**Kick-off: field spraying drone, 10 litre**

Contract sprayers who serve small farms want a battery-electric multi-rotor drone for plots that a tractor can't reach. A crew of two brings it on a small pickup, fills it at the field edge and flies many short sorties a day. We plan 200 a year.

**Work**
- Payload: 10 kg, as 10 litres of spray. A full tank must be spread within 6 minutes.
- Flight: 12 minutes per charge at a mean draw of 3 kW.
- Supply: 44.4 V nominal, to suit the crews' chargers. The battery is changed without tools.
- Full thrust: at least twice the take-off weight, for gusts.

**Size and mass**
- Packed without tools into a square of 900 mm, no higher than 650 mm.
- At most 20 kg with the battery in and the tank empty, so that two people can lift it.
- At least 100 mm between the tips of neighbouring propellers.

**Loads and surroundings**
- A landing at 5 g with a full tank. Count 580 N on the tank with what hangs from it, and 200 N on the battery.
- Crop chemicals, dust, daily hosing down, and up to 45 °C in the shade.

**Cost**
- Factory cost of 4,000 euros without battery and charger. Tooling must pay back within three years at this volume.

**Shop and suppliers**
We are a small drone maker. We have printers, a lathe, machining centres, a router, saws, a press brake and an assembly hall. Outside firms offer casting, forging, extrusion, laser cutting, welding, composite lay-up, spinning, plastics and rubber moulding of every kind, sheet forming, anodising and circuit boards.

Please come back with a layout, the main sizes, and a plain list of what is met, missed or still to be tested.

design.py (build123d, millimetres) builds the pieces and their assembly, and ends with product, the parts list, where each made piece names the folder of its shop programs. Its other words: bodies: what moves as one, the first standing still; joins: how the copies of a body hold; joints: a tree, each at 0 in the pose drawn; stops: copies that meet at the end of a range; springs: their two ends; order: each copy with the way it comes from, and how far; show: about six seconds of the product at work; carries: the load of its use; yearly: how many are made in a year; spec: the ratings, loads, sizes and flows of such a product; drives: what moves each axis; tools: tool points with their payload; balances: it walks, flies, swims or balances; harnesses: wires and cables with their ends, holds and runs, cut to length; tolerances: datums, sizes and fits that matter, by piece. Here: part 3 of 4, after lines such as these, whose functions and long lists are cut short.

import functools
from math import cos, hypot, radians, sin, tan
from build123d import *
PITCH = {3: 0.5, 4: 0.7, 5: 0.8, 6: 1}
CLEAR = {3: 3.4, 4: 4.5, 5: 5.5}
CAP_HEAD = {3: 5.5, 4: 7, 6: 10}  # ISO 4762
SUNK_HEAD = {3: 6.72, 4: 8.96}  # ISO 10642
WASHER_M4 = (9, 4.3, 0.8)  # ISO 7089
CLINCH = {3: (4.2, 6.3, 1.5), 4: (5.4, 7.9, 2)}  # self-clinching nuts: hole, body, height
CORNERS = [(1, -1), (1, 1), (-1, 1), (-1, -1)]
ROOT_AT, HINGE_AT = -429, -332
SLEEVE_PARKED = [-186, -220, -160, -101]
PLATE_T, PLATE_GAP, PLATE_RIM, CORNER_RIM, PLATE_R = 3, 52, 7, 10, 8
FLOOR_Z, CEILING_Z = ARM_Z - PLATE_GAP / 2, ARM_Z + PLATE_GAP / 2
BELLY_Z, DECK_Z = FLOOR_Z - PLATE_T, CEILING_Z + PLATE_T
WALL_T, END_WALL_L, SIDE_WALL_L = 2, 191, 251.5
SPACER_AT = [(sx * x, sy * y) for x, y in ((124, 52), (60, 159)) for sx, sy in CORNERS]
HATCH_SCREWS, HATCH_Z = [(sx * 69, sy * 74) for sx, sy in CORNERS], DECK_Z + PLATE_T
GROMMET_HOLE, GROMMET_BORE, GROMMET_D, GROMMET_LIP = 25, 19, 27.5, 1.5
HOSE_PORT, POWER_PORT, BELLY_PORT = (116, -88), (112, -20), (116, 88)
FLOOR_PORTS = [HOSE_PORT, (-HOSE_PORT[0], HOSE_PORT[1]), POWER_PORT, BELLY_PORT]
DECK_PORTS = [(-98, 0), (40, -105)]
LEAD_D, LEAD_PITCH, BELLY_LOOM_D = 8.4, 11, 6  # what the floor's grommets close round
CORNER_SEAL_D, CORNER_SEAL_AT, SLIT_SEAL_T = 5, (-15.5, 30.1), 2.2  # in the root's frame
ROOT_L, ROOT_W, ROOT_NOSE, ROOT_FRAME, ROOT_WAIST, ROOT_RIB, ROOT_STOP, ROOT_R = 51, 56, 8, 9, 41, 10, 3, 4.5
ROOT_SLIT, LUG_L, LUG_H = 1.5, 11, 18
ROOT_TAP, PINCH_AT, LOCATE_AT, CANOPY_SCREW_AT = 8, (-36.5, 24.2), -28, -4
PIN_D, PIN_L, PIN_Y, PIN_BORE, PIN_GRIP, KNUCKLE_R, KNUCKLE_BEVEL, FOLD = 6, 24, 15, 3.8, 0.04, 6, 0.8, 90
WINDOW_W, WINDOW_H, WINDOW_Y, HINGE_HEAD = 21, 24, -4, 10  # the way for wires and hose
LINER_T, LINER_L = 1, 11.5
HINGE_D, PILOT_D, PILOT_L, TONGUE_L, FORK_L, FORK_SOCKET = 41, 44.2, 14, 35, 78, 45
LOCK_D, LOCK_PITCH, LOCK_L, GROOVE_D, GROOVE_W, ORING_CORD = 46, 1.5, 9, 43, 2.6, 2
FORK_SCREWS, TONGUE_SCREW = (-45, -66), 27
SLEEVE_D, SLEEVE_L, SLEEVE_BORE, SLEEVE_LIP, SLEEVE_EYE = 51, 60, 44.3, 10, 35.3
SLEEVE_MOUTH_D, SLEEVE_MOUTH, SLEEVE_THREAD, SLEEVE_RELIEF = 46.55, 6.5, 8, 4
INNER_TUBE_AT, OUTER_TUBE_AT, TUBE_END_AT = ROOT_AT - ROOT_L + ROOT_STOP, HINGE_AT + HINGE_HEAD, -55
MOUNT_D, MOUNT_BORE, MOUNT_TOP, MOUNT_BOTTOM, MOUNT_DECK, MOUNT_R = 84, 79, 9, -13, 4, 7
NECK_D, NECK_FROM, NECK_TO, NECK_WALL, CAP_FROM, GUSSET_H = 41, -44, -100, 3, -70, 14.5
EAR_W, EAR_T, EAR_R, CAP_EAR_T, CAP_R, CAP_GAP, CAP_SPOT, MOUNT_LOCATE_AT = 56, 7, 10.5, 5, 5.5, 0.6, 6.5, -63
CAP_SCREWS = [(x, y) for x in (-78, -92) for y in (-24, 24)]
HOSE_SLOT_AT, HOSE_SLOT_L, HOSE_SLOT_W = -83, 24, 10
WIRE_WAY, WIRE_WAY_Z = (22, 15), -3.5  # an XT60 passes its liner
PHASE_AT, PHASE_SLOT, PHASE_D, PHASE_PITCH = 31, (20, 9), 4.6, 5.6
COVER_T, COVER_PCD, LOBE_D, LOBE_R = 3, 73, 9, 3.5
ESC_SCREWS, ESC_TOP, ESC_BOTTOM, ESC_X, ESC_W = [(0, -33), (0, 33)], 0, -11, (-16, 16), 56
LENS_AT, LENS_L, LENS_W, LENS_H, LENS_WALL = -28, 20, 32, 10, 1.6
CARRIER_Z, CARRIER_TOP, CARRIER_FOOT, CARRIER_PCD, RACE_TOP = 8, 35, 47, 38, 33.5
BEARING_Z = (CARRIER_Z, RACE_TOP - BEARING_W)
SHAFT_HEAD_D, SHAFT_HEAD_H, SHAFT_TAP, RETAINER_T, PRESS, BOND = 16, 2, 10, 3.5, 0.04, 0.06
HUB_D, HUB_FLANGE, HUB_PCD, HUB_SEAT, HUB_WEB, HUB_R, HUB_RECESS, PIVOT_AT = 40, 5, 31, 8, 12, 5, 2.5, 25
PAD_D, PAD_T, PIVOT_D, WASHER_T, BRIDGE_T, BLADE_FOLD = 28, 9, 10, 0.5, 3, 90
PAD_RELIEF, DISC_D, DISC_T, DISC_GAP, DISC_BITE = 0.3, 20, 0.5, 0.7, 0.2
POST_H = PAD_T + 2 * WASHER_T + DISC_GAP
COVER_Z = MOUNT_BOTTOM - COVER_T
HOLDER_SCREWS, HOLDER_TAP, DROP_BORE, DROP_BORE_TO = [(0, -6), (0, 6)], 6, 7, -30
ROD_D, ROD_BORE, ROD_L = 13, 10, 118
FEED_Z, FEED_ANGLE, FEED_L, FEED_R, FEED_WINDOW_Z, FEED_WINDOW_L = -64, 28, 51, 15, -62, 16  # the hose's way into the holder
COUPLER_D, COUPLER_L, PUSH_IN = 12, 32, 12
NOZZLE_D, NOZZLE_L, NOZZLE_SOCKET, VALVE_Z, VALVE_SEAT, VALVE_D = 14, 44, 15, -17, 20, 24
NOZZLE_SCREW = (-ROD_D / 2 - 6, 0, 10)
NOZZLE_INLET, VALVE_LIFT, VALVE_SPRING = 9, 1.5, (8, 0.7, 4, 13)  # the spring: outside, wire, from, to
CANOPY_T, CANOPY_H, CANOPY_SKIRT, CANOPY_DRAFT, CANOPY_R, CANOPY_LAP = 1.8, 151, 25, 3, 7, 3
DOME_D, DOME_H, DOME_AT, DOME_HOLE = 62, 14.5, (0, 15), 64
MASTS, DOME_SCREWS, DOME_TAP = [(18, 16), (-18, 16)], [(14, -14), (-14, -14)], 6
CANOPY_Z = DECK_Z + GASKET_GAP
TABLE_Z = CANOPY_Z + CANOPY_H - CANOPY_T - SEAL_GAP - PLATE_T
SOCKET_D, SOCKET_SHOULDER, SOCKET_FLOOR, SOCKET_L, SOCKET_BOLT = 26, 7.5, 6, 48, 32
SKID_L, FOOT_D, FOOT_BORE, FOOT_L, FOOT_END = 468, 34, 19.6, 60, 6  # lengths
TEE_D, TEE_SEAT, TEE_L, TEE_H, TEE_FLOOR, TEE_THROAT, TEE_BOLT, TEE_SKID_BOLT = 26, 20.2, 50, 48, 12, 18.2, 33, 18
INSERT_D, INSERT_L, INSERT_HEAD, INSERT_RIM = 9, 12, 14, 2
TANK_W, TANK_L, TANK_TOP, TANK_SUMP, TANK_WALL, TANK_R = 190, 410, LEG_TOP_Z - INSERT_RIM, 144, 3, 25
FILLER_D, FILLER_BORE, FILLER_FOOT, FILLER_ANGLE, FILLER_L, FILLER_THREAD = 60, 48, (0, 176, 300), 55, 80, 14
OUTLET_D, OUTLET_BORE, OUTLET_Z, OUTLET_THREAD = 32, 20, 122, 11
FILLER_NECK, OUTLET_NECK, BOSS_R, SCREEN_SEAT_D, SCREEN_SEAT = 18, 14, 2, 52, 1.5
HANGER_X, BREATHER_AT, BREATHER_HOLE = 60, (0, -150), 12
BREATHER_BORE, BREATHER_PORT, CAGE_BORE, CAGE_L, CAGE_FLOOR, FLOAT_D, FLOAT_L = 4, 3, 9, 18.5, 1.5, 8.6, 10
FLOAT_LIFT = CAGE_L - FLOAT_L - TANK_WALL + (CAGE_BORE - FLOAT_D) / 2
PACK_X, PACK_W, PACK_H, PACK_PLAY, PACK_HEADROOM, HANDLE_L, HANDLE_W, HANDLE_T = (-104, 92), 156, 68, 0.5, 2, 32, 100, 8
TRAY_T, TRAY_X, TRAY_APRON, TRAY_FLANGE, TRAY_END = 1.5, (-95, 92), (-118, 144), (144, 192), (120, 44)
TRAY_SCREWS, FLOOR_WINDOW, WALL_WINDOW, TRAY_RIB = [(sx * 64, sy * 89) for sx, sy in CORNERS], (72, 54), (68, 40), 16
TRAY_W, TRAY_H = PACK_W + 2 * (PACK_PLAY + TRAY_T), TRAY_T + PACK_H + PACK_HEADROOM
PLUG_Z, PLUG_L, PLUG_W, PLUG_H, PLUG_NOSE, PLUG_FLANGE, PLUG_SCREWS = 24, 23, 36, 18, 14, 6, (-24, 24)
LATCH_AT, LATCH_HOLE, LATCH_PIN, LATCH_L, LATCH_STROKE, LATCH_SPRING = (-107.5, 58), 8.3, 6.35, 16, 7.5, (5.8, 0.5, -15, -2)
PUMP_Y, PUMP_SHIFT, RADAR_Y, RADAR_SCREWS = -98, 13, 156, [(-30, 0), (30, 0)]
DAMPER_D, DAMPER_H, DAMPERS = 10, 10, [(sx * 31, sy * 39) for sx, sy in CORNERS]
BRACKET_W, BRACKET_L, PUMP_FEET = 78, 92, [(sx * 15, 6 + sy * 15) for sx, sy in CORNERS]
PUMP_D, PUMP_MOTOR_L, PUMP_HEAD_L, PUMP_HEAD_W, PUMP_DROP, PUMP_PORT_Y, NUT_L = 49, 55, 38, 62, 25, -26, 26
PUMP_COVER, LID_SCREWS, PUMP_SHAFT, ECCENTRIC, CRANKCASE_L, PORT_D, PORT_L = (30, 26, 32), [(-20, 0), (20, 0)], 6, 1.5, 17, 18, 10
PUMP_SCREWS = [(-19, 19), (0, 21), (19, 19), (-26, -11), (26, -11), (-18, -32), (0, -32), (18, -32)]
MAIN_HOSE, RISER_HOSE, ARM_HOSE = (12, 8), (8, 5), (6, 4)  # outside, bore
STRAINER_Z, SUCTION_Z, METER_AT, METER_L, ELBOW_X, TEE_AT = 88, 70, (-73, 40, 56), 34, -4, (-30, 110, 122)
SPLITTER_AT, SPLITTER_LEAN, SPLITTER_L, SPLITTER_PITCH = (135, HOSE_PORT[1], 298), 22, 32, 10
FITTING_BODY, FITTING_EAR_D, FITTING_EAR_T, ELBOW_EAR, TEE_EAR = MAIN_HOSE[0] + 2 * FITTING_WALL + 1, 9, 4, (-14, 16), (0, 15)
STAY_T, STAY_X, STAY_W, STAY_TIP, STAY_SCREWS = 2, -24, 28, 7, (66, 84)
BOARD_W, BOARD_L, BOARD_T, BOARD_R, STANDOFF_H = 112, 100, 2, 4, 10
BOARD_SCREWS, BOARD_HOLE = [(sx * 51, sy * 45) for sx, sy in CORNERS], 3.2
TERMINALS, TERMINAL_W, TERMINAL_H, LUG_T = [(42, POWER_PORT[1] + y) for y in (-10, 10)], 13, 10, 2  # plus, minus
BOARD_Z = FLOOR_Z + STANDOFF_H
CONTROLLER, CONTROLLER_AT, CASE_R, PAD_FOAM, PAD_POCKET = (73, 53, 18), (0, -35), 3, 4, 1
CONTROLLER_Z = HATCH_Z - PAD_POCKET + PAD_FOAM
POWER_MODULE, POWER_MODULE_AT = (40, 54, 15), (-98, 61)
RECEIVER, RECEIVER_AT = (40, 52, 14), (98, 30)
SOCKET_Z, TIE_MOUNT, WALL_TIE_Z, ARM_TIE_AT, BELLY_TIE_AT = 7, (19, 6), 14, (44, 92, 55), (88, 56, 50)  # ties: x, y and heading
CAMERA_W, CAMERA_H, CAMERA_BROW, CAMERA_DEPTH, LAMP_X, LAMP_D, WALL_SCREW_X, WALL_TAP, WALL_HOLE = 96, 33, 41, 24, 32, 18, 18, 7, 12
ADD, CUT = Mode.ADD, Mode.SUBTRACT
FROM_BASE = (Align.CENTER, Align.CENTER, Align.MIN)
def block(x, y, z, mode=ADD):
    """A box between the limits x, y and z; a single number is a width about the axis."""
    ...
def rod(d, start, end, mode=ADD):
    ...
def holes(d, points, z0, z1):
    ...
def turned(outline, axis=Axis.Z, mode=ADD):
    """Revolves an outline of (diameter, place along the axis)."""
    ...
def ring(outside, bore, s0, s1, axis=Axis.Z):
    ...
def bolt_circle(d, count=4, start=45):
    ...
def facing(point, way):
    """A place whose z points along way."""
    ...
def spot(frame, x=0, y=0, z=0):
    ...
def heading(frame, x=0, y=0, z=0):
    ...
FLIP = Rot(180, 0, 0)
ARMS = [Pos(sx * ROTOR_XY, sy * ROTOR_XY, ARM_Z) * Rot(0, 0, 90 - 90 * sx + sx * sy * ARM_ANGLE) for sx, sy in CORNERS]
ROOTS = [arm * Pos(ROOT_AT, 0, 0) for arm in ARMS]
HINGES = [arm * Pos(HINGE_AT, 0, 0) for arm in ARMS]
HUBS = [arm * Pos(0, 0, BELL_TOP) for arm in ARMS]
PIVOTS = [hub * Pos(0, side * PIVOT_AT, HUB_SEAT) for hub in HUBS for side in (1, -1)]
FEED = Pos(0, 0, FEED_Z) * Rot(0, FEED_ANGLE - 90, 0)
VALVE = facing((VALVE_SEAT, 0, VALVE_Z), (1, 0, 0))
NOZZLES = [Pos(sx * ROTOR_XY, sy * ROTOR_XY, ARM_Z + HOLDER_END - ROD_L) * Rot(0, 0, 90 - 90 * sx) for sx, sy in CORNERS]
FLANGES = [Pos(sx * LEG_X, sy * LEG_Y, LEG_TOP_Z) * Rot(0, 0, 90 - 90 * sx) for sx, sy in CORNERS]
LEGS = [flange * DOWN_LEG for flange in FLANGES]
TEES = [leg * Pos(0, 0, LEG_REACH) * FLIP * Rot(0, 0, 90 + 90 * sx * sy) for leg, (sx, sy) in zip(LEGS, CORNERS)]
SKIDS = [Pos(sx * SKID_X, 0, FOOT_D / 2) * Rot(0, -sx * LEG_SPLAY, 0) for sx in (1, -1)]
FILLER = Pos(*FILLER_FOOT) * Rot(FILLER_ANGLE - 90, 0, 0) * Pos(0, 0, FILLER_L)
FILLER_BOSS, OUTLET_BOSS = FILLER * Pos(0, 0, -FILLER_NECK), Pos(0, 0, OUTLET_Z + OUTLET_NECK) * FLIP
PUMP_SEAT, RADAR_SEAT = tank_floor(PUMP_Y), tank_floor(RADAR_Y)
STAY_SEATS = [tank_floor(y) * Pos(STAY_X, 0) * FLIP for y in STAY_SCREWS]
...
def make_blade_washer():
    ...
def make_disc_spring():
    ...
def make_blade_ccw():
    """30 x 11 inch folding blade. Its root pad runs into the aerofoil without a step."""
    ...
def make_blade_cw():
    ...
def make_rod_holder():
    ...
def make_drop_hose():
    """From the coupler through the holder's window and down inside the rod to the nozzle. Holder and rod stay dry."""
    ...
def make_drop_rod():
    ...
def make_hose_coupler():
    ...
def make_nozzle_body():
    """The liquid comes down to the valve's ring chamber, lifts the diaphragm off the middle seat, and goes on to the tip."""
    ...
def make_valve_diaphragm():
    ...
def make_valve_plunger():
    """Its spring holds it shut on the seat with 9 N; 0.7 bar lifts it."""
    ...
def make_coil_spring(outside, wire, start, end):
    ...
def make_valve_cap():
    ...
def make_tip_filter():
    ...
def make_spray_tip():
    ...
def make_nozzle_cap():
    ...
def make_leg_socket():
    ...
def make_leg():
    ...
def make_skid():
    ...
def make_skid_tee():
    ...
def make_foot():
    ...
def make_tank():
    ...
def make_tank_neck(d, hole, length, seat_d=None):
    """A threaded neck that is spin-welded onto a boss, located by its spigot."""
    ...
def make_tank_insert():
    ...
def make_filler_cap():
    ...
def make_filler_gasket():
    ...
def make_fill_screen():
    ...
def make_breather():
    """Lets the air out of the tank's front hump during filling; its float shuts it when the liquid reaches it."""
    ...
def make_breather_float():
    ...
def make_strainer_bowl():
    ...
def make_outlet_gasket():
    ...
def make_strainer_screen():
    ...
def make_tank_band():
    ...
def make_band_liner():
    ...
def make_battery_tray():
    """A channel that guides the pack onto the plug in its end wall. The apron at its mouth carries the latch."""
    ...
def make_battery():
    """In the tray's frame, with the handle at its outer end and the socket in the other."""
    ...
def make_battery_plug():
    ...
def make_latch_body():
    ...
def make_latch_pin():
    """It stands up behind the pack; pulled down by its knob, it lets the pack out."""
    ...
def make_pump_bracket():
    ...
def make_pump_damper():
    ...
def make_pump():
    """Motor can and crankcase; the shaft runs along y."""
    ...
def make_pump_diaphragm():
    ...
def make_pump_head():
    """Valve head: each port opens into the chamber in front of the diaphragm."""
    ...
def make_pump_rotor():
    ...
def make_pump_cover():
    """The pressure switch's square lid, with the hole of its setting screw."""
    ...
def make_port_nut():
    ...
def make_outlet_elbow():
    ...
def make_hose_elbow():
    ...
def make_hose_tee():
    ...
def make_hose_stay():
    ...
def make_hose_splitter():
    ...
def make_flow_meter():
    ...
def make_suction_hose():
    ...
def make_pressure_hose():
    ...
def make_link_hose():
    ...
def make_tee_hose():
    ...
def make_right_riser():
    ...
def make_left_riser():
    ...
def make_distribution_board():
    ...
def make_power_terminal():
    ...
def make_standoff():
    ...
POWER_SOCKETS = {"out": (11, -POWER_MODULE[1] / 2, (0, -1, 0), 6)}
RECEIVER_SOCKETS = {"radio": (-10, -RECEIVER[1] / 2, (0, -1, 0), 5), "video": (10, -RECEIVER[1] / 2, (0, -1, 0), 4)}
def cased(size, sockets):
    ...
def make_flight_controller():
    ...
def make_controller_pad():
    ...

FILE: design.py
def make_power_module():
    with BuildPart() as part:
        add(cased(POWER_MODULE, POWER_SOCKETS))
        with Locations((0, 0, POWER_MODULE[2])), GridLocations(5, 0, 6, 1):
            Box(2.5, POWER_MODULE[1] - 12, 4, mode=CUT)
    return part.part


def make_receiver():
    with BuildPart() as part:
        add(cased(RECEIVER, RECEIVER_SOCKETS))
        for x in (-12, 12):
            rod(8, (x, RECEIVER[1] / 2, SOCKET_Z), (x, RECEIVER[1] / 2 + 16, SOCKET_Z))
            rod(6, (x, RECEIVER[1] / 2 + 11, SOCKET_Z), (x / 2 - 6, RECEIVER[1] / 2 + 11, 70))
    return part.part


def make_satellite_unit():
    with BuildPart() as part:
        with BuildSketch(Plane.XZ):
            with BuildLine():
                Polyline((0, DOME_H), (0, 0), (DOME_D / 2, 0), (DOME_D / 2, DOME_H - 7))
                Spline((DOME_D / 2, DOME_H - 7), (DOME_D / 2 - 6, DOME_H - 3), (0, DOME_H), tangents=((-0.3, 1), (-1, 0)))
            make_face()
        revolve(axis=Axis.Z)
        holes(3, DOME_SCREWS, 0, DOME_TAP)
    return part.part


def make_camera():
    with BuildPart() as part:
        with BuildSketch():
            SlotOverall(CAMERA_W, CAMERA_H)
        extrude(amount=CAMERA_DEPTH)
        fillet(part.edges().group_by(Axis.Z)[-1], 4)
        with BuildSketch() as brow:
            Rectangle(60, CAMERA_BROW)
            chamfer(brow.vertices(), 6)
        extrude(amount=CAMERA_DEPTH - 5, taper=3)
        holes(LAMP_D, [(-LAMP_X, 0), (0, 0), (LAMP_X, 0)], CAMERA_DEPTH - 4, CAMERA_DEPTH)
        holes(3, WALL_SCREWS, 0, WALL_TAP)
    return part.part


def make_camera_lamp():
    with BuildPart() as part:
        Cylinder(LAMP_D / 2, 5, align=FROM_BASE)
        fillet(part.edges().group_by(Axis.Z)[-1], 1)
    return part.part


def make_camera_lens():
    with BuildPart() as part:
        turned([(0, 0), (LAMP_D, 0), (LAMP_D, 7), (LAMP_D - 4, 7), (8, 4.5), (0, 5.5)])
    return part.part


def make_status_lamp():
    with BuildPart() as part:
        with BuildSketch():
            SlotOverall(48, 22)
        extrude(amount=10)
        fillet(part.edges().group_by(Axis.Z)[-1], 3)
        holes(3, WALL_SCREWS, 0, WALL_TAP)
    return part.part


def make_radar():
    with BuildPart() as part:
        with BuildSketch():
            RectangleRounded(48, 50, 6)
        extrude(amount=-17, taper=4)
        with BuildSketch():
            SlotCenterToCenter(2 * RADAR_SCREWS[1][0], 12)
        extrude(amount=-3)
        holes(CLEAR[4], RADAR_SCREWS, 0, -3)
    return part.part


# ================================================================ Standard parts
def key_socket(across, top, depth):
    with BuildSketch(Plane.XY.offset(top), mode=Mode.PRIVATE) as hexagon:
        RegularPolygon(across / 2, 6, major_radius=False)
    extrude(hexagon.sketch, -depth, mode=CUT)


def shank(d, length):
    return [(0, -length), (d - PITCH[d], -length), (d, -length + PITCH[d] / 2)]


def make_cap_screw(d, length):  # ISO 4762
    with BuildPart() as part:
        turned([*shank(d, length), (d, 0), (CAP_HEAD[d], 0), (CAP_HEAD[d], 0.9 * d), (CAP_HEAD[d] - 0.2 * d, d), (0, d)])
        key_socket({3: 2.5, 4: 3, 6: 5}[d], d, 0.55 * d)
    return part.part


def make_button_screw(d, length):  # ISO 7380
    with BuildPart() as part:
        turned([*shank(d, length), (d, 0), (1.9 * d, 0), (1.9 * d, 0.55 * d), (0, 0.55 * d)])
        fillet(part.edges().group_by(Axis.Z)[-1], 0.48 * d)
        key_socket({3: 2, 4: 2.5, 5: 3}[d], 0.55 * d, 0.33 * d)
    return part.part


def make_flanged_screw():  # ISO 7380-2 M5x10
    with BuildPart() as part:
        add(make_button_screw(5, 10))
        add(ring(11.8, 5, 0, 1))
    return part.part


def make_sunk_screw(d, length):  # ISO 10642
    with BuildPart() as part:
        turned([*shank(d, length), (d, (d - SUNK_HEAD[d]) / 2), (SUNK_HEAD[d], 0), (0, 0)])
        key_socket({3: 2, 4: 2.5}[d], 0, 0.44 * d)
    return part.part


def make_set_screw():  # ISO 4026 M3x5
    with BuildPart() as part:
        turned([*shank(3, 5), (3, 0), (0, 0)])
        key_socket(1.5, 0, 2)
    return part.part


def make_washer():
    return ring(*WASHER_M4[:2], 0, WASHER_M4[2])


def make_clinch_nut(d):
    hole, body, height = CLINCH[d]
    with BuildPart() as part:
        turned([(d, -0.9), (hole, -0.9), (hole, 0), (body, 0), (body, height), (d, height)])
    return part.part


def make_lock_nut():  # ISO 10511 M4
    with BuildPart() as part:
        with BuildSketch():
            RegularPolygon(3.5, 6, major_radius=False)
        extrude(amount=3.2)
        turned([(0, 3.2), (6.6, 3.2), (5.6, 5), (0, 5)])
        holes(4, [(0, 0)], 0, 5)
    return part.part


def make_hinge_pin():
    d = PIN_D + PIN_GRIP
    with BuildPart() as part:
        turned([(PIN_BORE, 0), (d - 0.6, 0), (d, 1.3), (d, PIN_L - 1.3), (d - 0.6, PIN_L), (PIN_BORE, PIN_L)])
    return part.part


def make_o_ring(bore, cord):
    with BuildPart() as part:
        Torus((bore + cord) / 2, cord / 2)
    return part.part


def make_tie_mount():
    side, height = TIE_MOUNT
    with BuildPart() as part:
        block(side, side, (0, 2))
        block(9, 9, (2, height))
        block(4.5, side, (2.5, height - 1.5), CUT)
    return part.part


def make_grommet():
    with BuildPart() as part:
        add(ring(GROMMET_D, GROMMET_BORE, -GROMMET_LIP, PLATE_T + GROMMET_LIP))
        fillet(part.edges().filter_by(GeomType.CIRCLE), 1.2)
        add(ring(GROMMET_D + 1, GROMMET_HOLE, 0, PLATE_T), mode=CUT)
    return part.part


def make_sealing_grommet(d, points):
    with BuildPart() as part:
        add(make_grommet())
        Cylinder(GROMMET_HOLE / 2, PLATE_T, align=FROM_BASE)
        holes(d, points, 0, PLATE_T)
    return part.part


# ================================================================ Assembly
if __name__ == "__main__":
    def placed(piece, places):
        return [place * piece for place in places]

    def on_each(frames, *places):
        return [frame * place for frame in frames for place in places]

    def above(points, z):
        return [Pos(x, y, z) for x, y in points]

    def below(points, z):
        return [Pos(x, y, z) * FLIP for x, y in points]

    def across(*stations):
        return [facing((x, side * HINGE_D / 2, 0), (0, side, 0)) for x in stations for side in (1, -1)]

    def gear_bolts(side):
        """The heads (side 1) or nuts (side -1) of the bolts through sockets and tees."""
        return [*[leg * facing((0, side * sx * sy * SOCKET_D / 2, SOCKET_BOLT), (0, side * sx * sy, 0)) for leg, (sx, sy) in zip(LEGS, CORNERS)],
                *on_each(TEES, facing((0, side * TEE_D / 2, TEE_BOLT), (0, side, 0))),
                *[tee * facing((side * sy * sx * (TEE_D + 0.6) / 2, TEE_SKID_BOLT, 0), (side * sy * sx, 0, 0)) for tee, (sx, sy) in zip(TEES, CORNERS)]]

    folded = Pos(0, 0, DISC_GAP + WASHER_T + PAD_T / 2) * Rot(0, 0, 90 + BLADE_FOLD)
    assembly = Compound(children=[
        Pos(0, 0, BELLY_Z) * make_lower_plate(),  # Lower plate-1
        Pos(0, 0, CEILING_Z) * make_upper_plate(),  # Upper plate-1
        *placed(make_clinch_nut(3), below(HATCH_SCREWS, CEILING_Z)),  # Hatch nut
        Pos(0, 0, DECK_Z) * make_hatch(),  # Hatch-1
        *placed(make_button_screw(3, 8), above(HATCH_SCREWS, HATCH_Z)),  # Hatch screw
        *placed(make_end_wall(), [NOSE, TAIL]),  # End wall
        *placed(make_side_wall(), SIDES),  # Side wall
        *placed(make_spacer(), above(SPACER_AT, FLOOR_Z)),  # Plate spacer
        *placed(make_cap_screw(3, 10), below(PROUD_SPACER_HOLES, BELLY_Z) + above(SPACER_AT, DECK_Z)),  # Spacer screw
        *placed(make_sunk_screw(3, 10), below(BAY_HOLES, BELLY_Z)),  # Bay screw
        *placed(make_grommet(), above(DECK_PORTS, CEILING_Z)),  # Grommet
        *placed(make_sealing_grommet(ARM_HOSE[0], bolt_circle(SPLITTER_PITCH, 2, 0)), above(FLOOR_PORTS[:2], BELLY_Z)),  # Hose grommet
        Pos(*POWER_PORT, BELLY_Z) * make_sealing_grommet(LEAD_D, bolt_circle(LEAD_PITCH, 2, 90)),  # Power grommet-1
        Pos(*BELLY_PORT, BELLY_Z) * make_sealing_grommet(BELLY_LOOM_D, [(0, 0)]),  # Belly grommet-1
        *placed(make_tie_mount(), TIE_MOUNTS + WALL_TIES),  # Tie mount
        *placed(make_arm_root(), ROOTS),  # Arm root
        *placed(make_sunk_screw(3, 10), below(SUNK_ROOT_HOLES, BELLY_Z) + above(ROOT_HOLES, DECK_Z)),  # Root screw
        *placed(make_cap_screw(3, 10), below(CORNER_HOLES, BELLY_Z)),  # Corner screw
        *placed(make_corner_seal(), on_each(ROOTS, *[Pos(CORNER_SEAL_AT[0], side * CORNER_SEAL_AT[1]) for side in (1, -1)])),  # Corner seal
        *placed(make_slit_seal(), on_each(ROOTS, Pos(-ROOT_NOSE - ROOT_FRAME / 2, 0))),  # Slit seal
        *placed(make_root_bung(), on_each(ARMS, Plane.YZ.offset(INNER_TUBE_AT).location)),  # Root bung
        *placed(make_cap_screw(4, 16), on_each(ROOTS, Pos(*PINCH_AT, LUG_H / 2))),  # Pinch screw
        *placed(make_button_screw(3, 5), on_each(ROOTS, Pos(LOCATE_AT, 0, ROOT_WAIST / 2))),  # Locating screw

        Pos(0, 0, DECK_Z) * make_canopy_gasket(),  # Canopy gasket-1
        *placed(make_canopy_spacer(), above(CANOPY_HOLES, DECK_Z)),  # Canopy spacer
        Pos(0, 0, CANOPY_Z) * make_canopy(),  # Canopy-1
        *placed(make_cap_screw(3, 12), above(CANOPY_HOLES, CANOPY_Z + CANOPY_T)),  # Canopy screw
        *placed(make_mast(), above(MAST_HOLES, HATCH_Z)),  # Mast
        *placed(make_button_screw(4, 10), below(MAST_HOLES, DECK_Z)),  # Mast screw
        Pos(*DOME_AT, TABLE_Z) * make_mast_table(),  # Mast table-1
        *placed(make_sunk_screw(4, 10), above(MAST_HOLES, TABLE_Z + PLATE_T)),  # Table screw
        Pos(*DOME_AT, TABLE_Z + PLATE_T) * make_dome_seal(),  # Dome seal-1
        Pos(*DOME_AT, TABLE_Z + PLATE_T) * make_satellite_unit(),  # Satellite unit-1
        *placed(make_button_screw(3, 8), on_each([Pos(*DOME_AT)], *below(DOME_SCREWS, TABLE_Z))),  # Dome screw

        *placed(make_inner_tube(), on_each(ARMS, Pos(INNER_TUBE_AT, 0, 0))),  # Inner tube
        *placed(make_hinge_fork(), HINGES),  # Hinge fork
        *placed(make_button_screw(3, 5), on_each(HINGES, *across(*FORK_SCREWS))),  # Fork screw
        *placed(make_o_ring(GROOVE_D, ORING_CORD), on_each(HINGES, facing((-LOCK_L - GROOVE_W / 2, 0, 0), (1, 0, 0)))),  # O-ring
        *placed(make_hinge_pin(), on_each(HINGES, Pos(0, PIN_Y, -PIN_L / 2))),  # Hinge pin
        *placed(make_hinge_bush(), on_each(HINGES, Pos(0, PIN_Y, 0))),  # Hinge bush
        *placed(make_hinge_tongue(), HINGES),  # Hinge tongue
        *placed(make_set_screw(), on_each(HINGES, *across(TONGUE_SCREW))),  # Tongue screw
        *placed(make_liner(WINDOW_H, WINDOW_W, LINER_L), on_each(HINGES, *[Pos(0.2 * way, WINDOW_Y) * Rot(0, 90 * way, 0) for way in (-1, 1)])),  # Hinge grommet
        *placed(make_outer_tube(), on_each(ARMS, Pos(OUTER_TUBE_AT, 0, 0))),  # Outer tube
        *placed(make_lock_sleeve(), [arm * Pos(x, 0, 0) for arm, x in zip(ARMS, SLEEVE_PARKED)]),  # Lock sleeve

        *placed(make_motor_mount(), ARMS),  # Motor mount
        *placed(make_mount_cap(), ARMS),  # Mount cap
        *placed(make_cap_screw(3, 12), on_each(ARMS, *above(CAP_SCREWS, CAP_EAR_T))),  # Clamp screw
        *placed(make_button_screw(3, 5), on_each(ARMS, Pos(MOUNT_LOCATE_AT, 0, NECK_D / 2))),  # Neck screw
        *placed(make_liner(*WIRE_WAY, LINER_L), on_each(ARMS, Pos(NECK_FROM - NECK_WALL - 1.5, 0, WIRE_WAY_Z) * Plane.YZ.location)),  # Wire grommet
        *placed(make_phase_seal(), on_each(ARMS, Pos(PHASE_AT, 0, MOUNT_TOP - MOUNT_DECK))),  # Phase seal
        *placed(make_liner(HOSE_SLOT_L, HOSE_SLOT_W, 5.5), on_each(ARMS, Pos(HOSE_SLOT_AT, 0, -NECK_D / 2))),  # Slot grommet
        *placed(make_speed_controller(), ARMS),  # Speed controller
        *placed(make_gap_pad(), on_each(ARMS, Pos(0, 0, MOUNT_BOTTOM))),  # Gap pad
        *placed(make_button_screw(3, 6), on_each(ARMS, *below(ESC_SCREWS, ESC_TOP - 2))),  # Controller screw
        *placed(make_mount_cover(), on_each(ARMS, Pos(0, 0, COVER_Z))),  # Mount cover
        *placed(make_button_screw(3, 8), on_each(ARMS, *below(bolt_circle(COVER_PCD), COVER_Z))),  # Cover screw
        *placed(make_lamp_lens(), on_each(ARMS, Pos(LENS_AT, 0, COVER_Z) * FLIP)),  # Lamp lens
        *placed(make_stator_carrier(), ARMS),  # Stator carrier
        *placed(make_cap_screw(4, 10), on_each(ARMS, *below(bolt_circle(CARRIER_PCD), MOUNT_TOP - MOUNT_DECK))),  # Motor screw
        *placed(make_stator_core(), ARMS),  # Stator core

        *placed(make_stator_winding(), ARMS),  # Stator winding
        *placed(make_bearing_outer(), on_each(ARMS, *[Pos(0, 0, z) for z in BEARING_Z])),  # Bearing outer ring
        *placed(make_bearing_inner(), on_each(ARMS, *[Pos(0, 0, z) for z in BEARING_Z])),  # Bearing inner ring
        *placed(make_outer_spacer(), ARMS),  # Outer spacer
        *placed(make_inner_spacer(), ARMS),  # Inner spacer
        *placed(make_motor_shaft(), ARMS),  # Motor shaft
        *placed(make_shaft_retainer(), ARMS),  # Shaft retainer
        *placed(make_button_screw(5, 10), on_each(ARMS, Pos(0, 0, CARRIER_Z - RETAINER_T) * FLIP)),  # Retainer screw
        *placed(make_motor_bell(), ARMS),  # Motor bell
        *placed(make_flux_ring(), ARMS),  # Flux ring
        *placed(make_magnet_ring(), ARMS),  # Magnet ring

        *placed(make_propeller_hub(), HUBS),  # Propeller hub
        *placed(make_cap_screw(3, 10), on_each(HUBS, *above(bolt_circle(HUB_PCD), HUB_FLANGE))),  # Hub screw
        *placed(make_pivot_sleeve(), PIVOTS),  # Pivot sleeve
        *placed(make_blade_washer(), on_each(PIVOTS, Pos(0, 0, DISC_GAP), Pos(0, 0, POST_H - WASHER_T))),  # Blade washer
        *placed(make_disc_spring(), on_each(PIVOTS, Pos(0, 0, -DISC_BITE))),  # Disc spring
        *placed(make_blade_ccw(), on_each(PIVOTS[0:2] + PIVOTS[4:6], folded)),  # Blade CCW
        *placed(make_blade_cw(), on_each(PIVOTS[2:4] + PIVOTS[6:8], folded)),  # Blade CW
        *placed(make_hub_bridge(), on_each(HUBS, Pos(0, 0, HUB_SEAT + POST_H))),  # Hub bridge
        *placed(make_flanged_screw(), on_each(PIVOTS, Pos(0, 0, POST_H + BRIDGE_T))),  # Blade screw

        *placed(make_rod_holder(), ARMS),  # Rod holder
        *placed(make_button_screw(3, 8), on_each(ARMS, *above(HOLDER_SCREWS, MOUNT_BOTTOM))),  # Holder screw
        *placed(make_drop_hose(), ARMS),  # Drop hose
        *placed(make_hose_coupler(), on_each(ARMS, FEED * Pos(0, 0, FEED_L - PUSH_IN + COUPLER_L / 2))),  # Hose coupler
        *placed(make_drop_rod(), NOZZLES),  # Drop rod
        *placed(make_nozzle_body(), NOZZLES),  # Nozzle body
        *placed(make_button_screw(3, 8), on_each(NOZZLES, facing(NOZZLE_SCREW, (-1, 0, 0)))),  # Rod screw
        *placed(make_valve_diaphragm(), on_each(NOZZLES, VALVE)),  # Valve diaphragm
        *placed(make_valve_plunger(), on_each(NOZZLES, VALVE)),  # Valve plunger
        *placed(make_coil_spring(*VALVE_SPRING), on_each(NOZZLES, VALVE * Pos(0, 0, VALVE_SPRING[2]))),  # Valve spring
        *placed(make_valve_cap(), on_each(NOZZLES, VALVE)),  # Valve cap
        *placed(make_tip_filter(), on_each(NOZZLES, Pos(0, 0, -NOZZLE_L))),  # Tip filter
        *placed(make_spray_tip(), on_each(NOZZLES, Pos(0, 0, -NOZZLE_L - 1))),  # Spray tip
        *placed(make_nozzle_cap(), on_each(NOZZLES, Pos(0, 0, -NOZZLE_L))),  # Nozzle cap

        *placed(make_leg_socket(), FLANGES),  # Leg socket
        *placed(make_button_screw(4, 8), above(FLANGE_HOLES, FLOOR_Z)),  # Socket screw
        *placed(make_leg(), on_each(LEGS, Pos(0, 0, SOCKET_FLOOR))),  # Leg
        *placed(make_skid_tee(), TEES),  # Skid tee
        *placed(make_skid(), SKIDS),  # Skid
        *placed(make_foot(), on_each(SKIDS, *[facing((0, side * SKID_L / 2, 0), (0, side, 0)) for side in (-1, 1)])),  # Foot
        *placed(make_washer(), gear_bolts(1) + gear_bolts(-1)),  # Gear washer
        *placed(make_cap_screw(4, 35), on_each(gear_bolts(1), Pos(0, 0, WASHER_M4[2]))),  # Gear bolt
        *placed(make_lock_nut(), on_each(gear_bolts(-1), Pos(0, 0, WASHER_M4[2]))),  # Gear nut

        Location() * make_tank(),  # Tank-1
        *placed(make_tank_insert(), INSERTS),  # Tank insert
        *placed(make_button_screw(4, 16), above(HANGERS, FLOOR_Z)),  # Tank screw
        *placed(make_tank_band(), BANDS),  # Tank band
        *placed(make_band_liner(), BANDS),  # Band liner
        *placed(make_clinch_nut(4), on_each(BANDS, *BAND_NUTS)),  # Band nut
        *placed(make_button_screw(4, 8), above(BAND_HOLES, FLOOR_Z)),  # Band screw
        FILLER_BOSS * make_tank_neck(FILLER_D, FILLER_BORE, FILLER_NECK, SCREEN_SEAT_D),  # Filler neck-1
        OUTLET_BOSS * make_tank_neck(OUTLET_D, OUTLET_BORE, OUTLET_NECK),  # Outlet neck-1
        FILLER * Pos(0, 0, -SCREEN_SEAT) * make_fill_screen(),  # Fill screen-1
        FILLER * make_filler_gasket(),  # Filler gasket-1
        FILLER * make_filler_cap(),  # Filler cap-1
        Pos(*BREATHER_AT, TANK_TOP) * make_breather(),  # Breather-1
        Pos(*BREATHER_AT, TANK_TOP) * make_breather_float(),  # Breather float-1
        Pos(0, 0, OUTLET_Z) * make_outlet_gasket(),  # Outlet gasket-1
        Pos(0, 0, OUTLET_Z) * make_strainer_screen(),  # Strainer screen-1
        Pos(0, 0, OUTLET_Z) * make_strainer_bowl(),  # Strainer bowl-1
        TRAY * make_battery_tray(),  # Battery tray-1
        *placed(make_clinch_nut(4), below(TRAY_SCREWS, BELLY_Z - TRAY_T)),  # Tray nut
        *placed(make_button_screw(4, 8), above(TRAY_SCREWS, FLOOR_Z)),  # Tray screw
        LATCH * make_latch_body(),  # Latch body-1
        LATCH * make_latch_pin(),  # Latch pin-1
        LATCH * Pos(0, 0, LATCH_SPRING[2]) * make_coil_spring(*LATCH_SPRING),  # Latch spring-1
        TRAY * make_battery(),  # Battery-1
        PLUG * make_battery_plug(),  # Battery plug-1
        *placed(make_button_screw(3, 6), [PLUG * facing((TRAY_T, y, 0), (1, 0, 0)) for y in PLUG_SCREWS]),  # Plug screw

        *placed(make_pump_damper(), on_each([PUMP_SEAT], *above(DAMPERS, -INSERT_RIM))),  # Pump damper
        BRACKET * make_pump_bracket(),  # Pump bracket-1
        *placed(make_button_screw(4, 8), on_each([BRACKET], *below(DAMPERS, 0))),  # Damper screw
        *placed(make_button_screw(3, 8), on_each([PUMP], *above(PUMP_FEET, PUMP_DROP + COVER_T))),  # Pump foot screw
        PUMP * make_pump(),  # Pump-1
        PUMP * make_pump_rotor(),  # Pump rotor-1
        PUMP * make_pump_diaphragm(),  # Pump diaphragm-1
        PUMP * make_pump_head(),  # Pump head-1
        PUMP * Pos(0, -PUMP_HEAD_L, 0) * make_pump_cover(),  # Pump cover-1
        *placed(make_port_nut(), PORTS),  # Port nut
        *placed(make_button_screw(3, 6), on_each([PUMP * Rot(90, 0, 0)], *above(PUMP_SCREWS, PUMP_HEAD_L), *above(LID_SCREWS, PUMP_HEAD_L + 2),
                                                 Pos(0, 0, PUMP_HEAD_L + PUMP_COVER[1]))),  # Pump head screw
        Pos(0, 0, SUCTION_Z) * make_outlet_elbow(),  # Outlet elbow-1
        Location() * make_suction_hose(),  # Suction hose-1
        Location() * make_pressure_hose(),  # Pressure hose-1
        Pos(*METER_AT) * make_flow_meter(),  # Flow meter-1
        Pos(*METER_AT) * make_link_hose(),  # Link hose-1
        Pos(ELBOW_X, *METER_AT[1:]) * make_hose_elbow(),  # Hose elbow-1
        Location() * make_tee_hose(),  # Tee hose-1
        Pos(*TEE_AT) * make_hose_tee(),  # Hose tee-1
        Location() * make_right_riser(),  # Right riser hose-1
        Location() * make_left_riser(),  # Left riser hose-1
        *placed(make_hose_splitter(), SPLITTERS),  # Hose splitter
        Location() * make_hose_stay(),  # Hose stay-1
        *placed(make_button_screw(4, 10), on_each(STAY_SEATS, Pos(0, 0, INSERT_RIM + STAY_T))),  # Stay screw
        *placed(make_clinch_nut(3), on_each(EARS, Pos(0, 0, -STAY_T) * FLIP)),  # Stay nut
        *placed(make_button_screw(3, 8), on_each(EARS, Pos(0, 0, FITTING_EAR_T))),  # Ear screw

        *placed(make_standoff(), above(BOARD_SCREWS, FLOOR_Z)),  # Standoff
        Pos(0, 0, BOARD_Z) * make_distribution_board(),  # Distribution board-1
        *placed(make_sunk_screw(3, 8), below(BOARD_SCREWS, BELLY_Z)),  # Standoff screw
        *placed(make_button_screw(3, 6), above(BOARD_SCREWS, BOARD_Z + BOARD_T)),  # Board screw
        *placed(make_power_terminal(), above(TERMINALS, BOARD_Z + BOARD_T)),  # Power terminal
        *placed(make_cap_screw(6, 10), above(TERMINALS, BOARD_Z + BOARD_T + TERMINAL_H + LUG_T)),  # Terminal screw
        Pos(*CONTROLLER_AT, HATCH_Z - PAD_POCKET) * make_controller_pad(),  # Controller pad-1
        Pos(*CONTROLLER_AT, CONTROLLER_Z) * make_flight_controller(),  # Flight controller-1
        Pos(*POWER_MODULE_AT, DECK_Z) * make_power_module(),  # Power module-1
        Pos(*RECEIVER_AT, DECK_Z) * make_receiver(),  # Receiver-1
        NOSE * make_camera(),  # Camera-1
        NOSE * Pos(0, 0, CAMERA_DEPTH - 4) * make_camera_lens(),  # Camera lens-1
        *placed(make_camera_lamp(), on_each([NOSE], *above([(-LAMP_X, 0), (LAMP_X, 0)], CAMERA_DEPTH - 4))),  # Camera lamp
        TAIL * make_status_lamp(),  # Status lamp-1
        *placed(make_button_screw(3, 8), on_each([NOSE, TAIL], *below(WALL_SCREWS, -WALL_T))),  # Wall screw
        RADAR * make_radar(),  # Radar-1
        *placed(make_button_screw(4, 10), on_each([RADAR], *below(RADAR_SCREWS, -3))),  # Radar screw
    ])


# ================================================================ Product
UP, DOWN = [0, 0, 1], [0, 0, -1]
ALUMINIUM, ANODISED, CARBON, BLACK = "aluminium 6061-T6", "#1d1f22 anodised", "#26282b plastic", "black plastic"
SHEET_ALLOY = "aluminium 5052-H32"
LAMINATE = "phenolic laminate"


def copies(name, count, lot=0):
    """The names of one lot of copies, such as those on one arm."""
    return [f"{name}-{lot * count + k + 1}" for k in range(count)]


def thread(male, d, pitch, start, end):
    return {"male": male, "d": d, "pitch": pitch, "from": list(start), "to": list(end)}


def bought(name, material, finish, grams, **more):
    return {"bought": name, "material": material, "finish": finish, "grams": grams, **more}


def put(names, way, travel=40):
    return {"put": [names] if isinstance(names, str) else list(names), "from": list(way), "travel": travel}


def group(name, first, *steps):
    return {"group": name, "steps": [{"put": [first] if isinstance(first, str) else first}, *steps]}


pieces = {name: {"folder": name.lower().replace(" ", "_"), "material": material, "finish": finish} for material, finish, names in [
    (LAMINATE, CARBON, ["Lower plate", "Upper plate", "Hatch", "End wall", "Side wall", "Mast table", "Inner tube", "Outer tube", "Drop rod"]),
    (ALUMINIUM, ANODISED, ["Plate spacer", "Arm root", "Mast", "Hinge fork", "Hinge tongue", "Lock sleeve", "Motor mount", "Mount cap", "Stator carrier",
                           "Motor bell", "Propeller hub", "Hub bridge", "Rod holder", "Leg socket", "Mount cover", "Pump bracket"]),
    (SHEET_ALLOY, ANODISED, ["Battery tray", "Hose stay"]),
    (SHEET_ALLOY, "aluminium", ["Tank band"]),
    (ALUMINIUM, "aluminium", ["Leg", "Skid", "Inner spacer", "Outer spacer"]),
    ("stainless steel 303", "stainless steel", ["Motor shaft", "Shaft retainer", "Pivot sleeve"]),
    ("mild steel S235", "black paint", ["Flux ring"]),
    ("phosphor bronze", "bronze", ["Hinge bush"]),
    ("silicone", "grey rubber", ["Gap pad"]),
    ("PA6-CF30", "#2e3134 plastic", ["Blade CCW", "Blade CW"]),
    ("PA6-GF30", "#2e3134 plastic", ["Skid tee"]),
    ("ASA", "#ee3420 plastic", ["Canopy"]),
    ("HDPE", "#f1efec plastic", ["Tank"]),
    ("PC", "clear", ["Lamp lens"]),
    ("rubber EPDM", "black rubber", ["Foot", "Phase seal"]),
    ("foam", "black rubber", ["Canopy gasket", "Dome seal", "Controller pad", "Root bung"]),
    ("FR4", "green", ["Distribution board"])] for name in names}
# Screws into metal are set with threadlocker.
pieces |= {name: {"bought": size, "finish": "stainless steel"} for size, names in {
    "ISO4762 M3x10": ["Spacer screw", "Corner screw", "Hub screw"], "ISO4762 M3x12": ["Canopy screw", "Clamp screw"], "ISO4762 M4x10": ["Motor screw"],
    "ISO4762 M4x16": ["Pinch screw"], "ISO4762 M4x35": ["Gear bolt"], "ISO10511 M4": ["Gear nut"], "ISO4762 M6x10": ["Terminal screw"],
    "ISO10642 M3x8": ["Standoff screw"], "ISO10642 M3x10": ["Root screw", "Bay screw"], "ISO10642 M4x10": ["Table screw"], "CLINCH M4": ["Tray nut", "Band nut"],
    "ISO7380 M3x5": ["Locating screw", "Fork screw", "Neck screw"], "ISO4026 M3x5": ["Tongue screw"], "ISO7089 M4": ["Gear washer"],
    "CLINCH M3": ["Stay nut", "Hatch nut"],
    "ISO7380 M3x6": ["Controller screw", "Pump head screw", "Board screw", "Plug screw"],  # the pump comes with its head screws fitted
    "ISO7380 M3x8": ["Cover screw", "Holder screw", "Pump foot screw", "Rod screw", "Wall screw", "Hatch screw", "Dome screw", "Ear screw"],
    "ISO7380 M4x8": ["Socket screw", "Damper screw", "Tray screw", "Band screw"],
    "ISO7380 M4x10": ["Mast screw", "Radar screw", "Stay screw"], "ISO7380 M4x16": ["Tank screw"], "ISO7380 M5x10": ["Retainer screw"],
    "BEARING 6901": ["Bearing outer ring", "Bearing inner ring"]}.items() for name in names}

# 0.080 N m/A: the rated 2.5 N m takes 32 A and 1,000 W. 4.9 N m at 4,500 rpm takes 63 A and 40.3 V, which the pack holds down to half charge.
# Four rotors then lift 592 N, 2.2 times the weight with a full tank
MOTOR = "frameless brushless outer-rotor motor 7422, 36 slots, 42 poles, 120 rpm/V, 45 milliohm, 44.4 V, 1200 W, 65 A for 20 s"
PUMP_UNIT = "brushless diaphragm pump with motor and controller, 36 to 58 V, 100 V surge, 60 W, 5 L/min, 3.5 bar, IP67"
NOZZLE_UNIT = "nozzle holder with 6 mm push-in inlet, anti-drip diaphragm valve, filter, bayonet cap and 110-015 flat fan tip"
LATCH_UNIT = "self-clinching spring-loaded plunger, pin 6.35, stroke 7.5, with rest position"
CAMERA_UNIT = "pilot's camera with two LED lamps, 5 V, 3 W, IP67"
CAP_UNIT, STRAINER_UNIT = "vented filler cap S60 x 4 with gasket", "tank outlet strainer S32 x 3 to G3/8 with gasket"
BREATHER_UNIT = "spin-weld tank vent valve with a hollow float, 4 mm orifice, 12 mm hole"
WALL_THREADS = [thread(False, 3, 0.5, (x, y, 0), (x, y, WALL_TAP)) for x, y in WALL_SCREWS]
pieces |= {
    "Stator core": bought(MOTOR, "electrical steel", "steel", 209),
    "Stator winding": bought(MOTOR, "copper", "copper", 113),
    "Magnet ring": bought(MOTOR, "neodymium", "nickel", 71),
    "Speed controller": bought("potted brushless speed controller board, 12S, 100 V transistors, 80 A, limit set to 65 A, with navigation LEDs", "epoxy", "#1f5a38 plastic", 75),
    "Blade washer": bought("PTFE-faced stainless thrust washer 10.2 x 24 x 0.5", "stainless steel 316", "stainless steel", 1.4),
    # It presses the blade up against the bridge, as the lift does; 0.35 N m of friction keeps it folded against its weight's 0.1
    "Disc spring": bought("disc spring DIN 2093 C, 20 x 10.2 x 0.5, 254 N", "stainless spring steel 301", "stainless steel", 0.9, flexible=True),
    "Blade screw": bought("flanged button head screw ISO 7380-2, M5 x 10", "stainless steel 304", "stainless steel", 2.7, threads=[thread(True, 5, 0.8, (0, 0, 0), (0, 0, -10))]),
    # It springs out against the bush as well as the fork: about 1.8 N m of friction holds the arm where it is put, 5 N at the motor
    "Hinge pin": bought("coiled spring pin ISO 8750, 6 x 24", "stainless spring steel 301", "stainless steel", 3.3),
    "O-ring": {"bought": "ORING 43x2", "material": "rubber NBR", "finish": "black rubber"},
    "Grommet": bought("rubber grommet for a 25 mm hole, 25 x 19, 3 mm panel", "rubber NBR", "black rubber", 2.7),
    **{name: bought(f"split sealing grommet for a 25 mm hole, 3 mm panel, {lines}", "rubber EPDM", "black rubber", 3.5)
       for name, lines in (("Hose grommet", "two lines of 6 mm"), ("Power grommet", "two lines of 8.5 mm"), ("Belly grommet", "one line of 6 mm"))},
    "Corner seal": bought("closed-cell EPDM sponge cord 5, 52 long", "foam", "black rubber", 0.4),
    "Slit seal": bought("closed-cell EPDM sponge strip 9 x 2.2", "foam", "black rubber", 0.1),
    "Band liner": bought("self-adhesive EPDM strip 20 x 1, white", "rubber EPDM", "white plastic", 11),
    "Hinge grommet": bought("rubber sleeving 23 x 1, 11.5 long", "rubber CR", "black rubber", 1),
    "Wire grommet": bought("rubber sleeving 19 x 1, 11.5 long", "rubber CR", "black rubber", 0.8),
    "Slot grommet": bought("rubber sleeving 19 x 1, 5.5 long", "rubber CR", "black rubber", 0.4),
    "Canopy spacer": bought("aluminium spacer 6 x 3.2 x 2", "aluminium", "aluminium", 0.1),
    "Tie mount": bought("self-adhesive cable tie mount 19 x 19", "PA6", BLACK, 0.8),
    "Nozzle body": bought(NOZZLE_UNIT, "PP", BLACK, 12, threads=[thread(False, 3, 0.5, NOZZLE_SCREW, (-ROD_D / 2, 0, NOZZLE_SCREW[2]))]),
    "Valve diaphragm": bought(NOZZLE_UNIT, "rubber FKM", "black rubber", 1),
    "Valve plunger": bought(NOZZLE_UNIT, "rubber FKM", "black rubber", 0.7),
    "Valve spring": bought(NOZZLE_UNIT, "stainless steel 316", "stainless steel", 0.4),
    "Valve cap": bought(NOZZLE_UNIT, "PP", BLACK, 6),
    "Tip filter": bought(NOZZLE_UNIT, "stainless steel 316", "stainless steel", 1),
    "Spray tip": bought(NOZZLE_UNIT, "acetal (POM)", "#0f9a62 plastic", 1.5),
    "Nozzle cap": bought(NOZZLE_UNIT, "acetal (POM)", "#0fae6e plastic", 5),
    "Hose coupler": bought("push-in coupler, 6 mm hose, 10 bar", "acetal (POM)", BLACK, 4),
    "Tank insert": bought("spin-weld boss with a closed brass insert M4", "HDPE", "#f1efec plastic", 3,
                          threads=[thread(False, 4, 0.7, (0, 0, INSERT_RIM), (0, 0, -INSERT_L + 2))]),
    "Filler neck": bought("spin-weld neck S60 x 4", "HDPE", "#f1efec plastic", 18, threads=[thread(True, FILLER_D, 4, (0, 0, 0), (0, 0, FILLER_NECK))]),
    "Outlet neck": bought("spin-weld neck S32 x 3", "HDPE", "#f1efec plastic", 7, threads=[thread(True, OUTLET_D, 3, (0, 0, 0), (0, 0, OUTLET_NECK))]),
    "Filler cap": bought(CAP_UNIT, "PP", BLACK, 22, threads=[thread(False, FILLER_D, 4, (0, 0, -FILLER_THREAD), (0, 0, 0))]),
    "Filler gasket": bought(CAP_UNIT, "rubber EPDM", "black rubber", 2),
    "Fill screen": bought("basket screen for a 48 mm filler", "PP", "white plastic", 7),
    "Breather": bought(BREATHER_UNIT, "HDPE", "#f1efec plastic", 2),
    "Breather float": bought(BREATHER_UNIT, "PP", "white plastic", 0.35),
    "Strainer bowl": bought(STRAINER_UNIT, "PP", BLACK, 16, threads=[
        thread(False, OUTLET_D, 3, (0, 0, OUTLET_THREAD), (0, 0, 0)),
        thread(False, 16.66, 1.337, (0, 0, STRAINER_Z - OUTLET_Z), (0, 0, STRAINER_Z - OUTLET_Z + 10))]),
    "Strainer screen": bought(STRAINER_UNIT, "stainless steel 316", "stainless steel", 3),
    "Outlet gasket": bought(STRAINER_UNIT, "rubber EPDM", "black rubber", 1),
    "Outlet elbow": bought("push-in elbow G3/8, 12 mm hose, 10 bar", "acetal (POM)", BLACK, 18,
                           threads=[thread(True, 16.66, 1.337, (0, 0, STRAINER_Z - SUCTION_Z), (0, 0, STRAINER_Z - SUCTION_Z + 8))]),
    "Hose elbow": bought("push-in union elbow, 12 mm hose, 10 bar", "acetal (POM)", BLACK, 15),
    "Hose tee": bought("push-in reducing tee, 12 to 8 mm hose, 10 bar", "acetal (POM)", BLACK, 17),
    "Hose splitter": bought("push-in reducing Y, 8 to 6 mm hose, 10 bar", "acetal (POM)", BLACK, 7),
    "Flow meter": bought("turbine flow meter, 0.3 to 6 L/min, 5 V, push-in 12 mm", "acetal (POM)", BLACK, 28),
    "Pump": bought(PUMP_UNIT, "aluminium", ANODISED, 160, threads=[thread(False, 3, 0.5, (x, y, PUMP_DROP), (x, y, PUMP_DROP - 6)) for x, y in PUMP_FEET]),
    "Pump diaphragm": bought(PUMP_UNIT, "rubber FKM", "black rubber", 5),
    "Pump head": bought(PUMP_UNIT, "PP", BLACK, 60, threads=[
        *[thread(True, PORT_D, 1.5, (side * PUMP_HEAD_W / 2, PUMP_PORT_Y, 0), (side * (PUMP_HEAD_W / 2 + PORT_L), PUMP_PORT_Y, 0)) for side in (1, -1)],
        *[thread(False, 3, 0.5, (x, -PUMP_HEAD_L, z), (x, -PUMP_HEAD_L + 7, z)) for x, z in PUMP_SCREWS + LID_SCREWS]]),
    "Pump rotor": bought(PUMP_UNIT, "steel", "steel", 90),
    "Pump cover": bought(PUMP_UNIT, "PP", "#45494c plastic", 13, threads=[thread(False, 3, 0.5, (0, -PUMP_COVER[1], 0), (0, -PUMP_COVER[1] + 7, 0))]),
    "Port nut": bought("push-in fitting, M18 x 1.5 inside, 12 mm hose, 10 bar", "brass", "brass", 30, threads=[thread(False, PORT_D, 1.5, (0, 0, 0), (0, 0, PORT_L))]),
    "Pump damper": bought("rubber buffer mount 10 x 10 M4, stud and tapped hole", "steel", "black rubber", 3, threads=[
        thread(True, 4, 0.7, (0, 0, 0), (0, 0, 8)), thread(False, 4, 0.7, (0, 0, -DAMPER_H), (0, 0, -DAMPER_H + 6))]),
    "Battery": bought("hard-cased slide-in lithium battery pack 12S, 44.4 V, 16 Ah, 20 C, with handle, protection board, thermistor and shunt, reporting on CAN",
                      "plastic", "#3a3d42 plastic", 3980),
    "Latch body": bought(LATCH_UNIT, "steel", "zinc steel", 6),
    "Latch pin": bought(LATCH_UNIT, "steel", "zinc steel", 6),
    "Latch spring": bought(LATCH_UNIT, "stainless steel 304", "stainless steel", 0.2),
    "Battery plug": bought("floating blind-mate connector, anti-spark, two poles of 150 A, 300 A for 30 s, two signal pins", "PA6", BLACK, 38,
                           threads=[thread(False, 3, 0.5, (0, y, 0), (-PLUG_FLANGE, y, 0)) for y in PLUG_SCREWS]),
    "Power terminal": bought("solder-in power terminal M6, 25 pins, 250 A", "brass", "tin", 13, threads=[thread(False, 6, 1, (0, 0, TERMINAL_H), (0, 0, 1))]),
    "Standoff": bought("hexagon standoff M3 x 10, female-female, brass", "brass", "brass", 1.6, threads=[thread(False, 3, 0.5, (0, 0, 0), (0, 0, STANDOFF_H))]),
    "Flight controller": bought("cased flight controller with gyroscopes, accelerometers and barometer, 5 V, 2.5 W", "aluminium", "#33363b paint", 87),
    "Power module": bought("cased power module, 12 to 100 V in, 5 V 3 A out", "aluminium", ANODISED, 41),
    "Receiver": bought("2.4 GHz control, telemetry and video receiver with two aerials, 5 V, 1.5 W", "ABS", BLACK, 35),
    "Satellite unit": bought("satellite receiver with compass, CAN, 5 V, 0.5 W", "ASA", "white plastic", 45,
                             threads=[thread(False, 3, 0.5, (x, y, 0), (x, y, DOME_TAP)) for x, y in DOME_SCREWS]),
    "Camera": bought(CAMERA_UNIT, "ABS", BLACK, 48, threads=WALL_THREADS),
    "Camera lens": bought(CAMERA_UNIT, "glass", "#0c0e12 plastic", 4),
    "Camera lamp": bought(CAMERA_UNIT, "PC", "#fbf6dc plastic", 2),
    "Status lamp": bought("status LED module, CAN, 5 V, 1 W", "PC", "#d9dde0 plastic", 14, threads=WALL_THREADS),
    "Radar": bought("24 GHz height radar, CAN, 5 V, 1.5 W, IP67", "PC", BLACK, 60)}
pieces |= {name: bought(f"polyurethane hose {d} x {bore}", "TPU", "#2b7fe8 plastic", grams, flexible=True, tube=d) for name, (d, bore), grams in [
    ("Suction hose", MAIN_HOSE, 28), ("Pressure hose", MAIN_HOSE, 27), ("Link hose", MAIN_HOSE, 4), ("Tee hose", MAIN_HOSE, 7),
    ("Right riser hose", RISER_HOSE, 14), ("Left riser hose", RISER_HOSE, 14)]}
pieces["Drop hose"] = bought("polyurethane hose 6 x 4, natural", "TPU", "#e9edf0 plastic", 3.5, flexible=True, tube=ARM_HOSE[0])

# ---- What moves, what is joined, and how each arm is built
FLOOR_GROMMETS = [*copies("Hose grommet", 2), "Power grommet-1", "Belly grommet-1"]
WALL_MOUNTS = copies("Tie mount", len(TIE_MOUNTS + WALL_TIES))[len(TIE_MOUNTS):]
PUMP_PARTS = ["Pump-1", "Pump rotor-1", "Pump diaphragm-1", "Pump head-1", "Pump cover-1"]
LINE = ["Port nut-2", "Pressure hose-1", "Flow meter-1", "Link hose-1", "Hose elbow-1", "Tee hose-1", "Hose tee-1", "Right riser hose-1", "Hose splitter-1"]
bodies = {"frame": [], "pump rotor": ["Pump rotor-1"], "filler cap": ["Filler cap-1", "Filler gasket-1"], "battery": ["Battery-1"], "latch": ["Latch pin-1"],
          "float": ["Breather float-1"]}
joints = [{"name": "pump", "type": "hinge", "on": "frame", "moves": "pump rotor", "at": spot(PUMP), "axis": heading(PUMP, y=1)},
          {"name": "filler", "type": "screw", "on": "frame", "moves": "filler cap", "at": spot(FILLER), "axis": heading(FILLER, z=1),
           "pitch": 4, "range": [0, 1440], "comes_out": True},
          {"name": "breather", "type": "slide", "on": "frame", "moves": "float", "at": [*BREATHER_AT, TANK_TOP - CAGE_L + FLOAT_L / 2], "axis": UP,
           "range": [0, FLOAT_LIFT], "holds_by": "load"},
          {"name": "latch", "type": "slide", "on": "frame", "moves": "latch", "at": spot(LATCH), "axis": DOWN, "range": [0, LATCH_STROKE]},
          {"name": "battery", "type": "slide", "on": "frame", "moves": "battery", "at": spot(TRAY, z=TRAY_H / 2), "axis": [-1, 0, 0],
           "range": [0, PACK_X[1] - TRAY_APRON[0]], "comes_out": True, "after": {"latch": LATCH_STROKE}, "holds_by": ["Latch pin-1", "Battery-1"]}]
springs = [{"copy": "Latch spring-1", "from": ["frame", spot(LATCH, z=LATCH_SPRING[2])], "to": ["latch", spot(LATCH, z=LATCH_SPRING[3])]}]
stops = [{"joint": "battery", "at": 0, "between": ["Battery-1", "Battery plug-1"]},
         *[{"joint": "latch", "at": at, "between": ["Latch pin-1", "Latch body-1"]} for at in (0, LATCH_STROKE)],
         *[{"joint": "breather", "at": at, "between": ["Breather float-1", "Breather-1"]} for at in (0, FLOAT_LIFT)]]
drives = [{"joint": "pump", "by": ["Pump-1", "Pump rotor-1"], "rated": 0.15, "peak": 0.3, "speed": 18000}]
joins = [
    *[[a, b, "press"] for a, b in zip(LINE, LINE[1:])], ["Hose tee-1", "Left riser hose-1", "press"], ["Left riser hose-1", "Hose splitter-2", "press"],
    ["Outlet elbow-1", "Suction hose-1", "press"], ["Suction hose-1", "Port nut-1", "press"],
    *[[name, "Tank-1", "weld"] for name in [*copies("Tank insert", len(INSERTS)), "Filler neck-1", "Outlet neck-1", "Breather-1"]],
    ["Fill screen-1", "Filler neck-1", "rests"], *[[name, "Distribution board-1", "solder"] for name in copies("Power terminal", 2)],
    *[[name, "Battery tray-1", "press"] for name in [*copies("Tray nut", 4), "Latch body-1"]], *[[name, "Hose stay-1", "press"] for name in copies("Stay nut", 2)],
    *[[f"Band nut-{k + 1}", f"Tank band-{k // 2 + 1}", "press"] for k in range(4)], *[[f"Band liner-{k}", f"Tank band-{k}", "glue"] for k in (1, 2)],
    # The walls are bedded in neutral silicone along both plates
    *[[name, plate, "glue"] for name in copies("End wall", 2) + copies("Side wall", 2) for plate in ("Lower plate-1", "Upper plate-1")],
    *[[f"Foot-{k + 1}", f"Skid-{k // 2 + 1}", "press"] for k in range(4)], *[[name, "Upper plate-1", "press"] for name in copies("Hatch nut", 4)],
    *[[name, "Lower plate-1", "snap"] for name in FLOOR_GROMMETS], *[[name, "Upper plate-1", "snap"] for name in copies("Grommet", 2)],
    *[[name, "Lower plate-1", "glue"] for name in copies("Tie mount", len(TIE_MOUNTS))], *[[name, f"Side wall-{k + 1}", "glue"] for k, name in enumerate(WALL_MOUNTS)],
    *[[name, "Upper plate-1", "glue"] for name in ("Canopy gasket-1", "Power module-1", "Receiver-1")], ["Controller pad-1", "Hatch-1", "glue"],
    ["Flight controller-1", "Controller pad-1", "glue"], ["Dome seal-1", "Mast table-1", "glue"]]
arm_steps, drop_steps, propeller_steps = [], [], []
SLEEVE_HOME = [HINGE_AT + TONGUE_L + SLEEVE_LIP - x for x in SLEEVE_PARKED]
LOCK_TURN = 360 * SLEEVE_THREAD / LOCK_PITCH
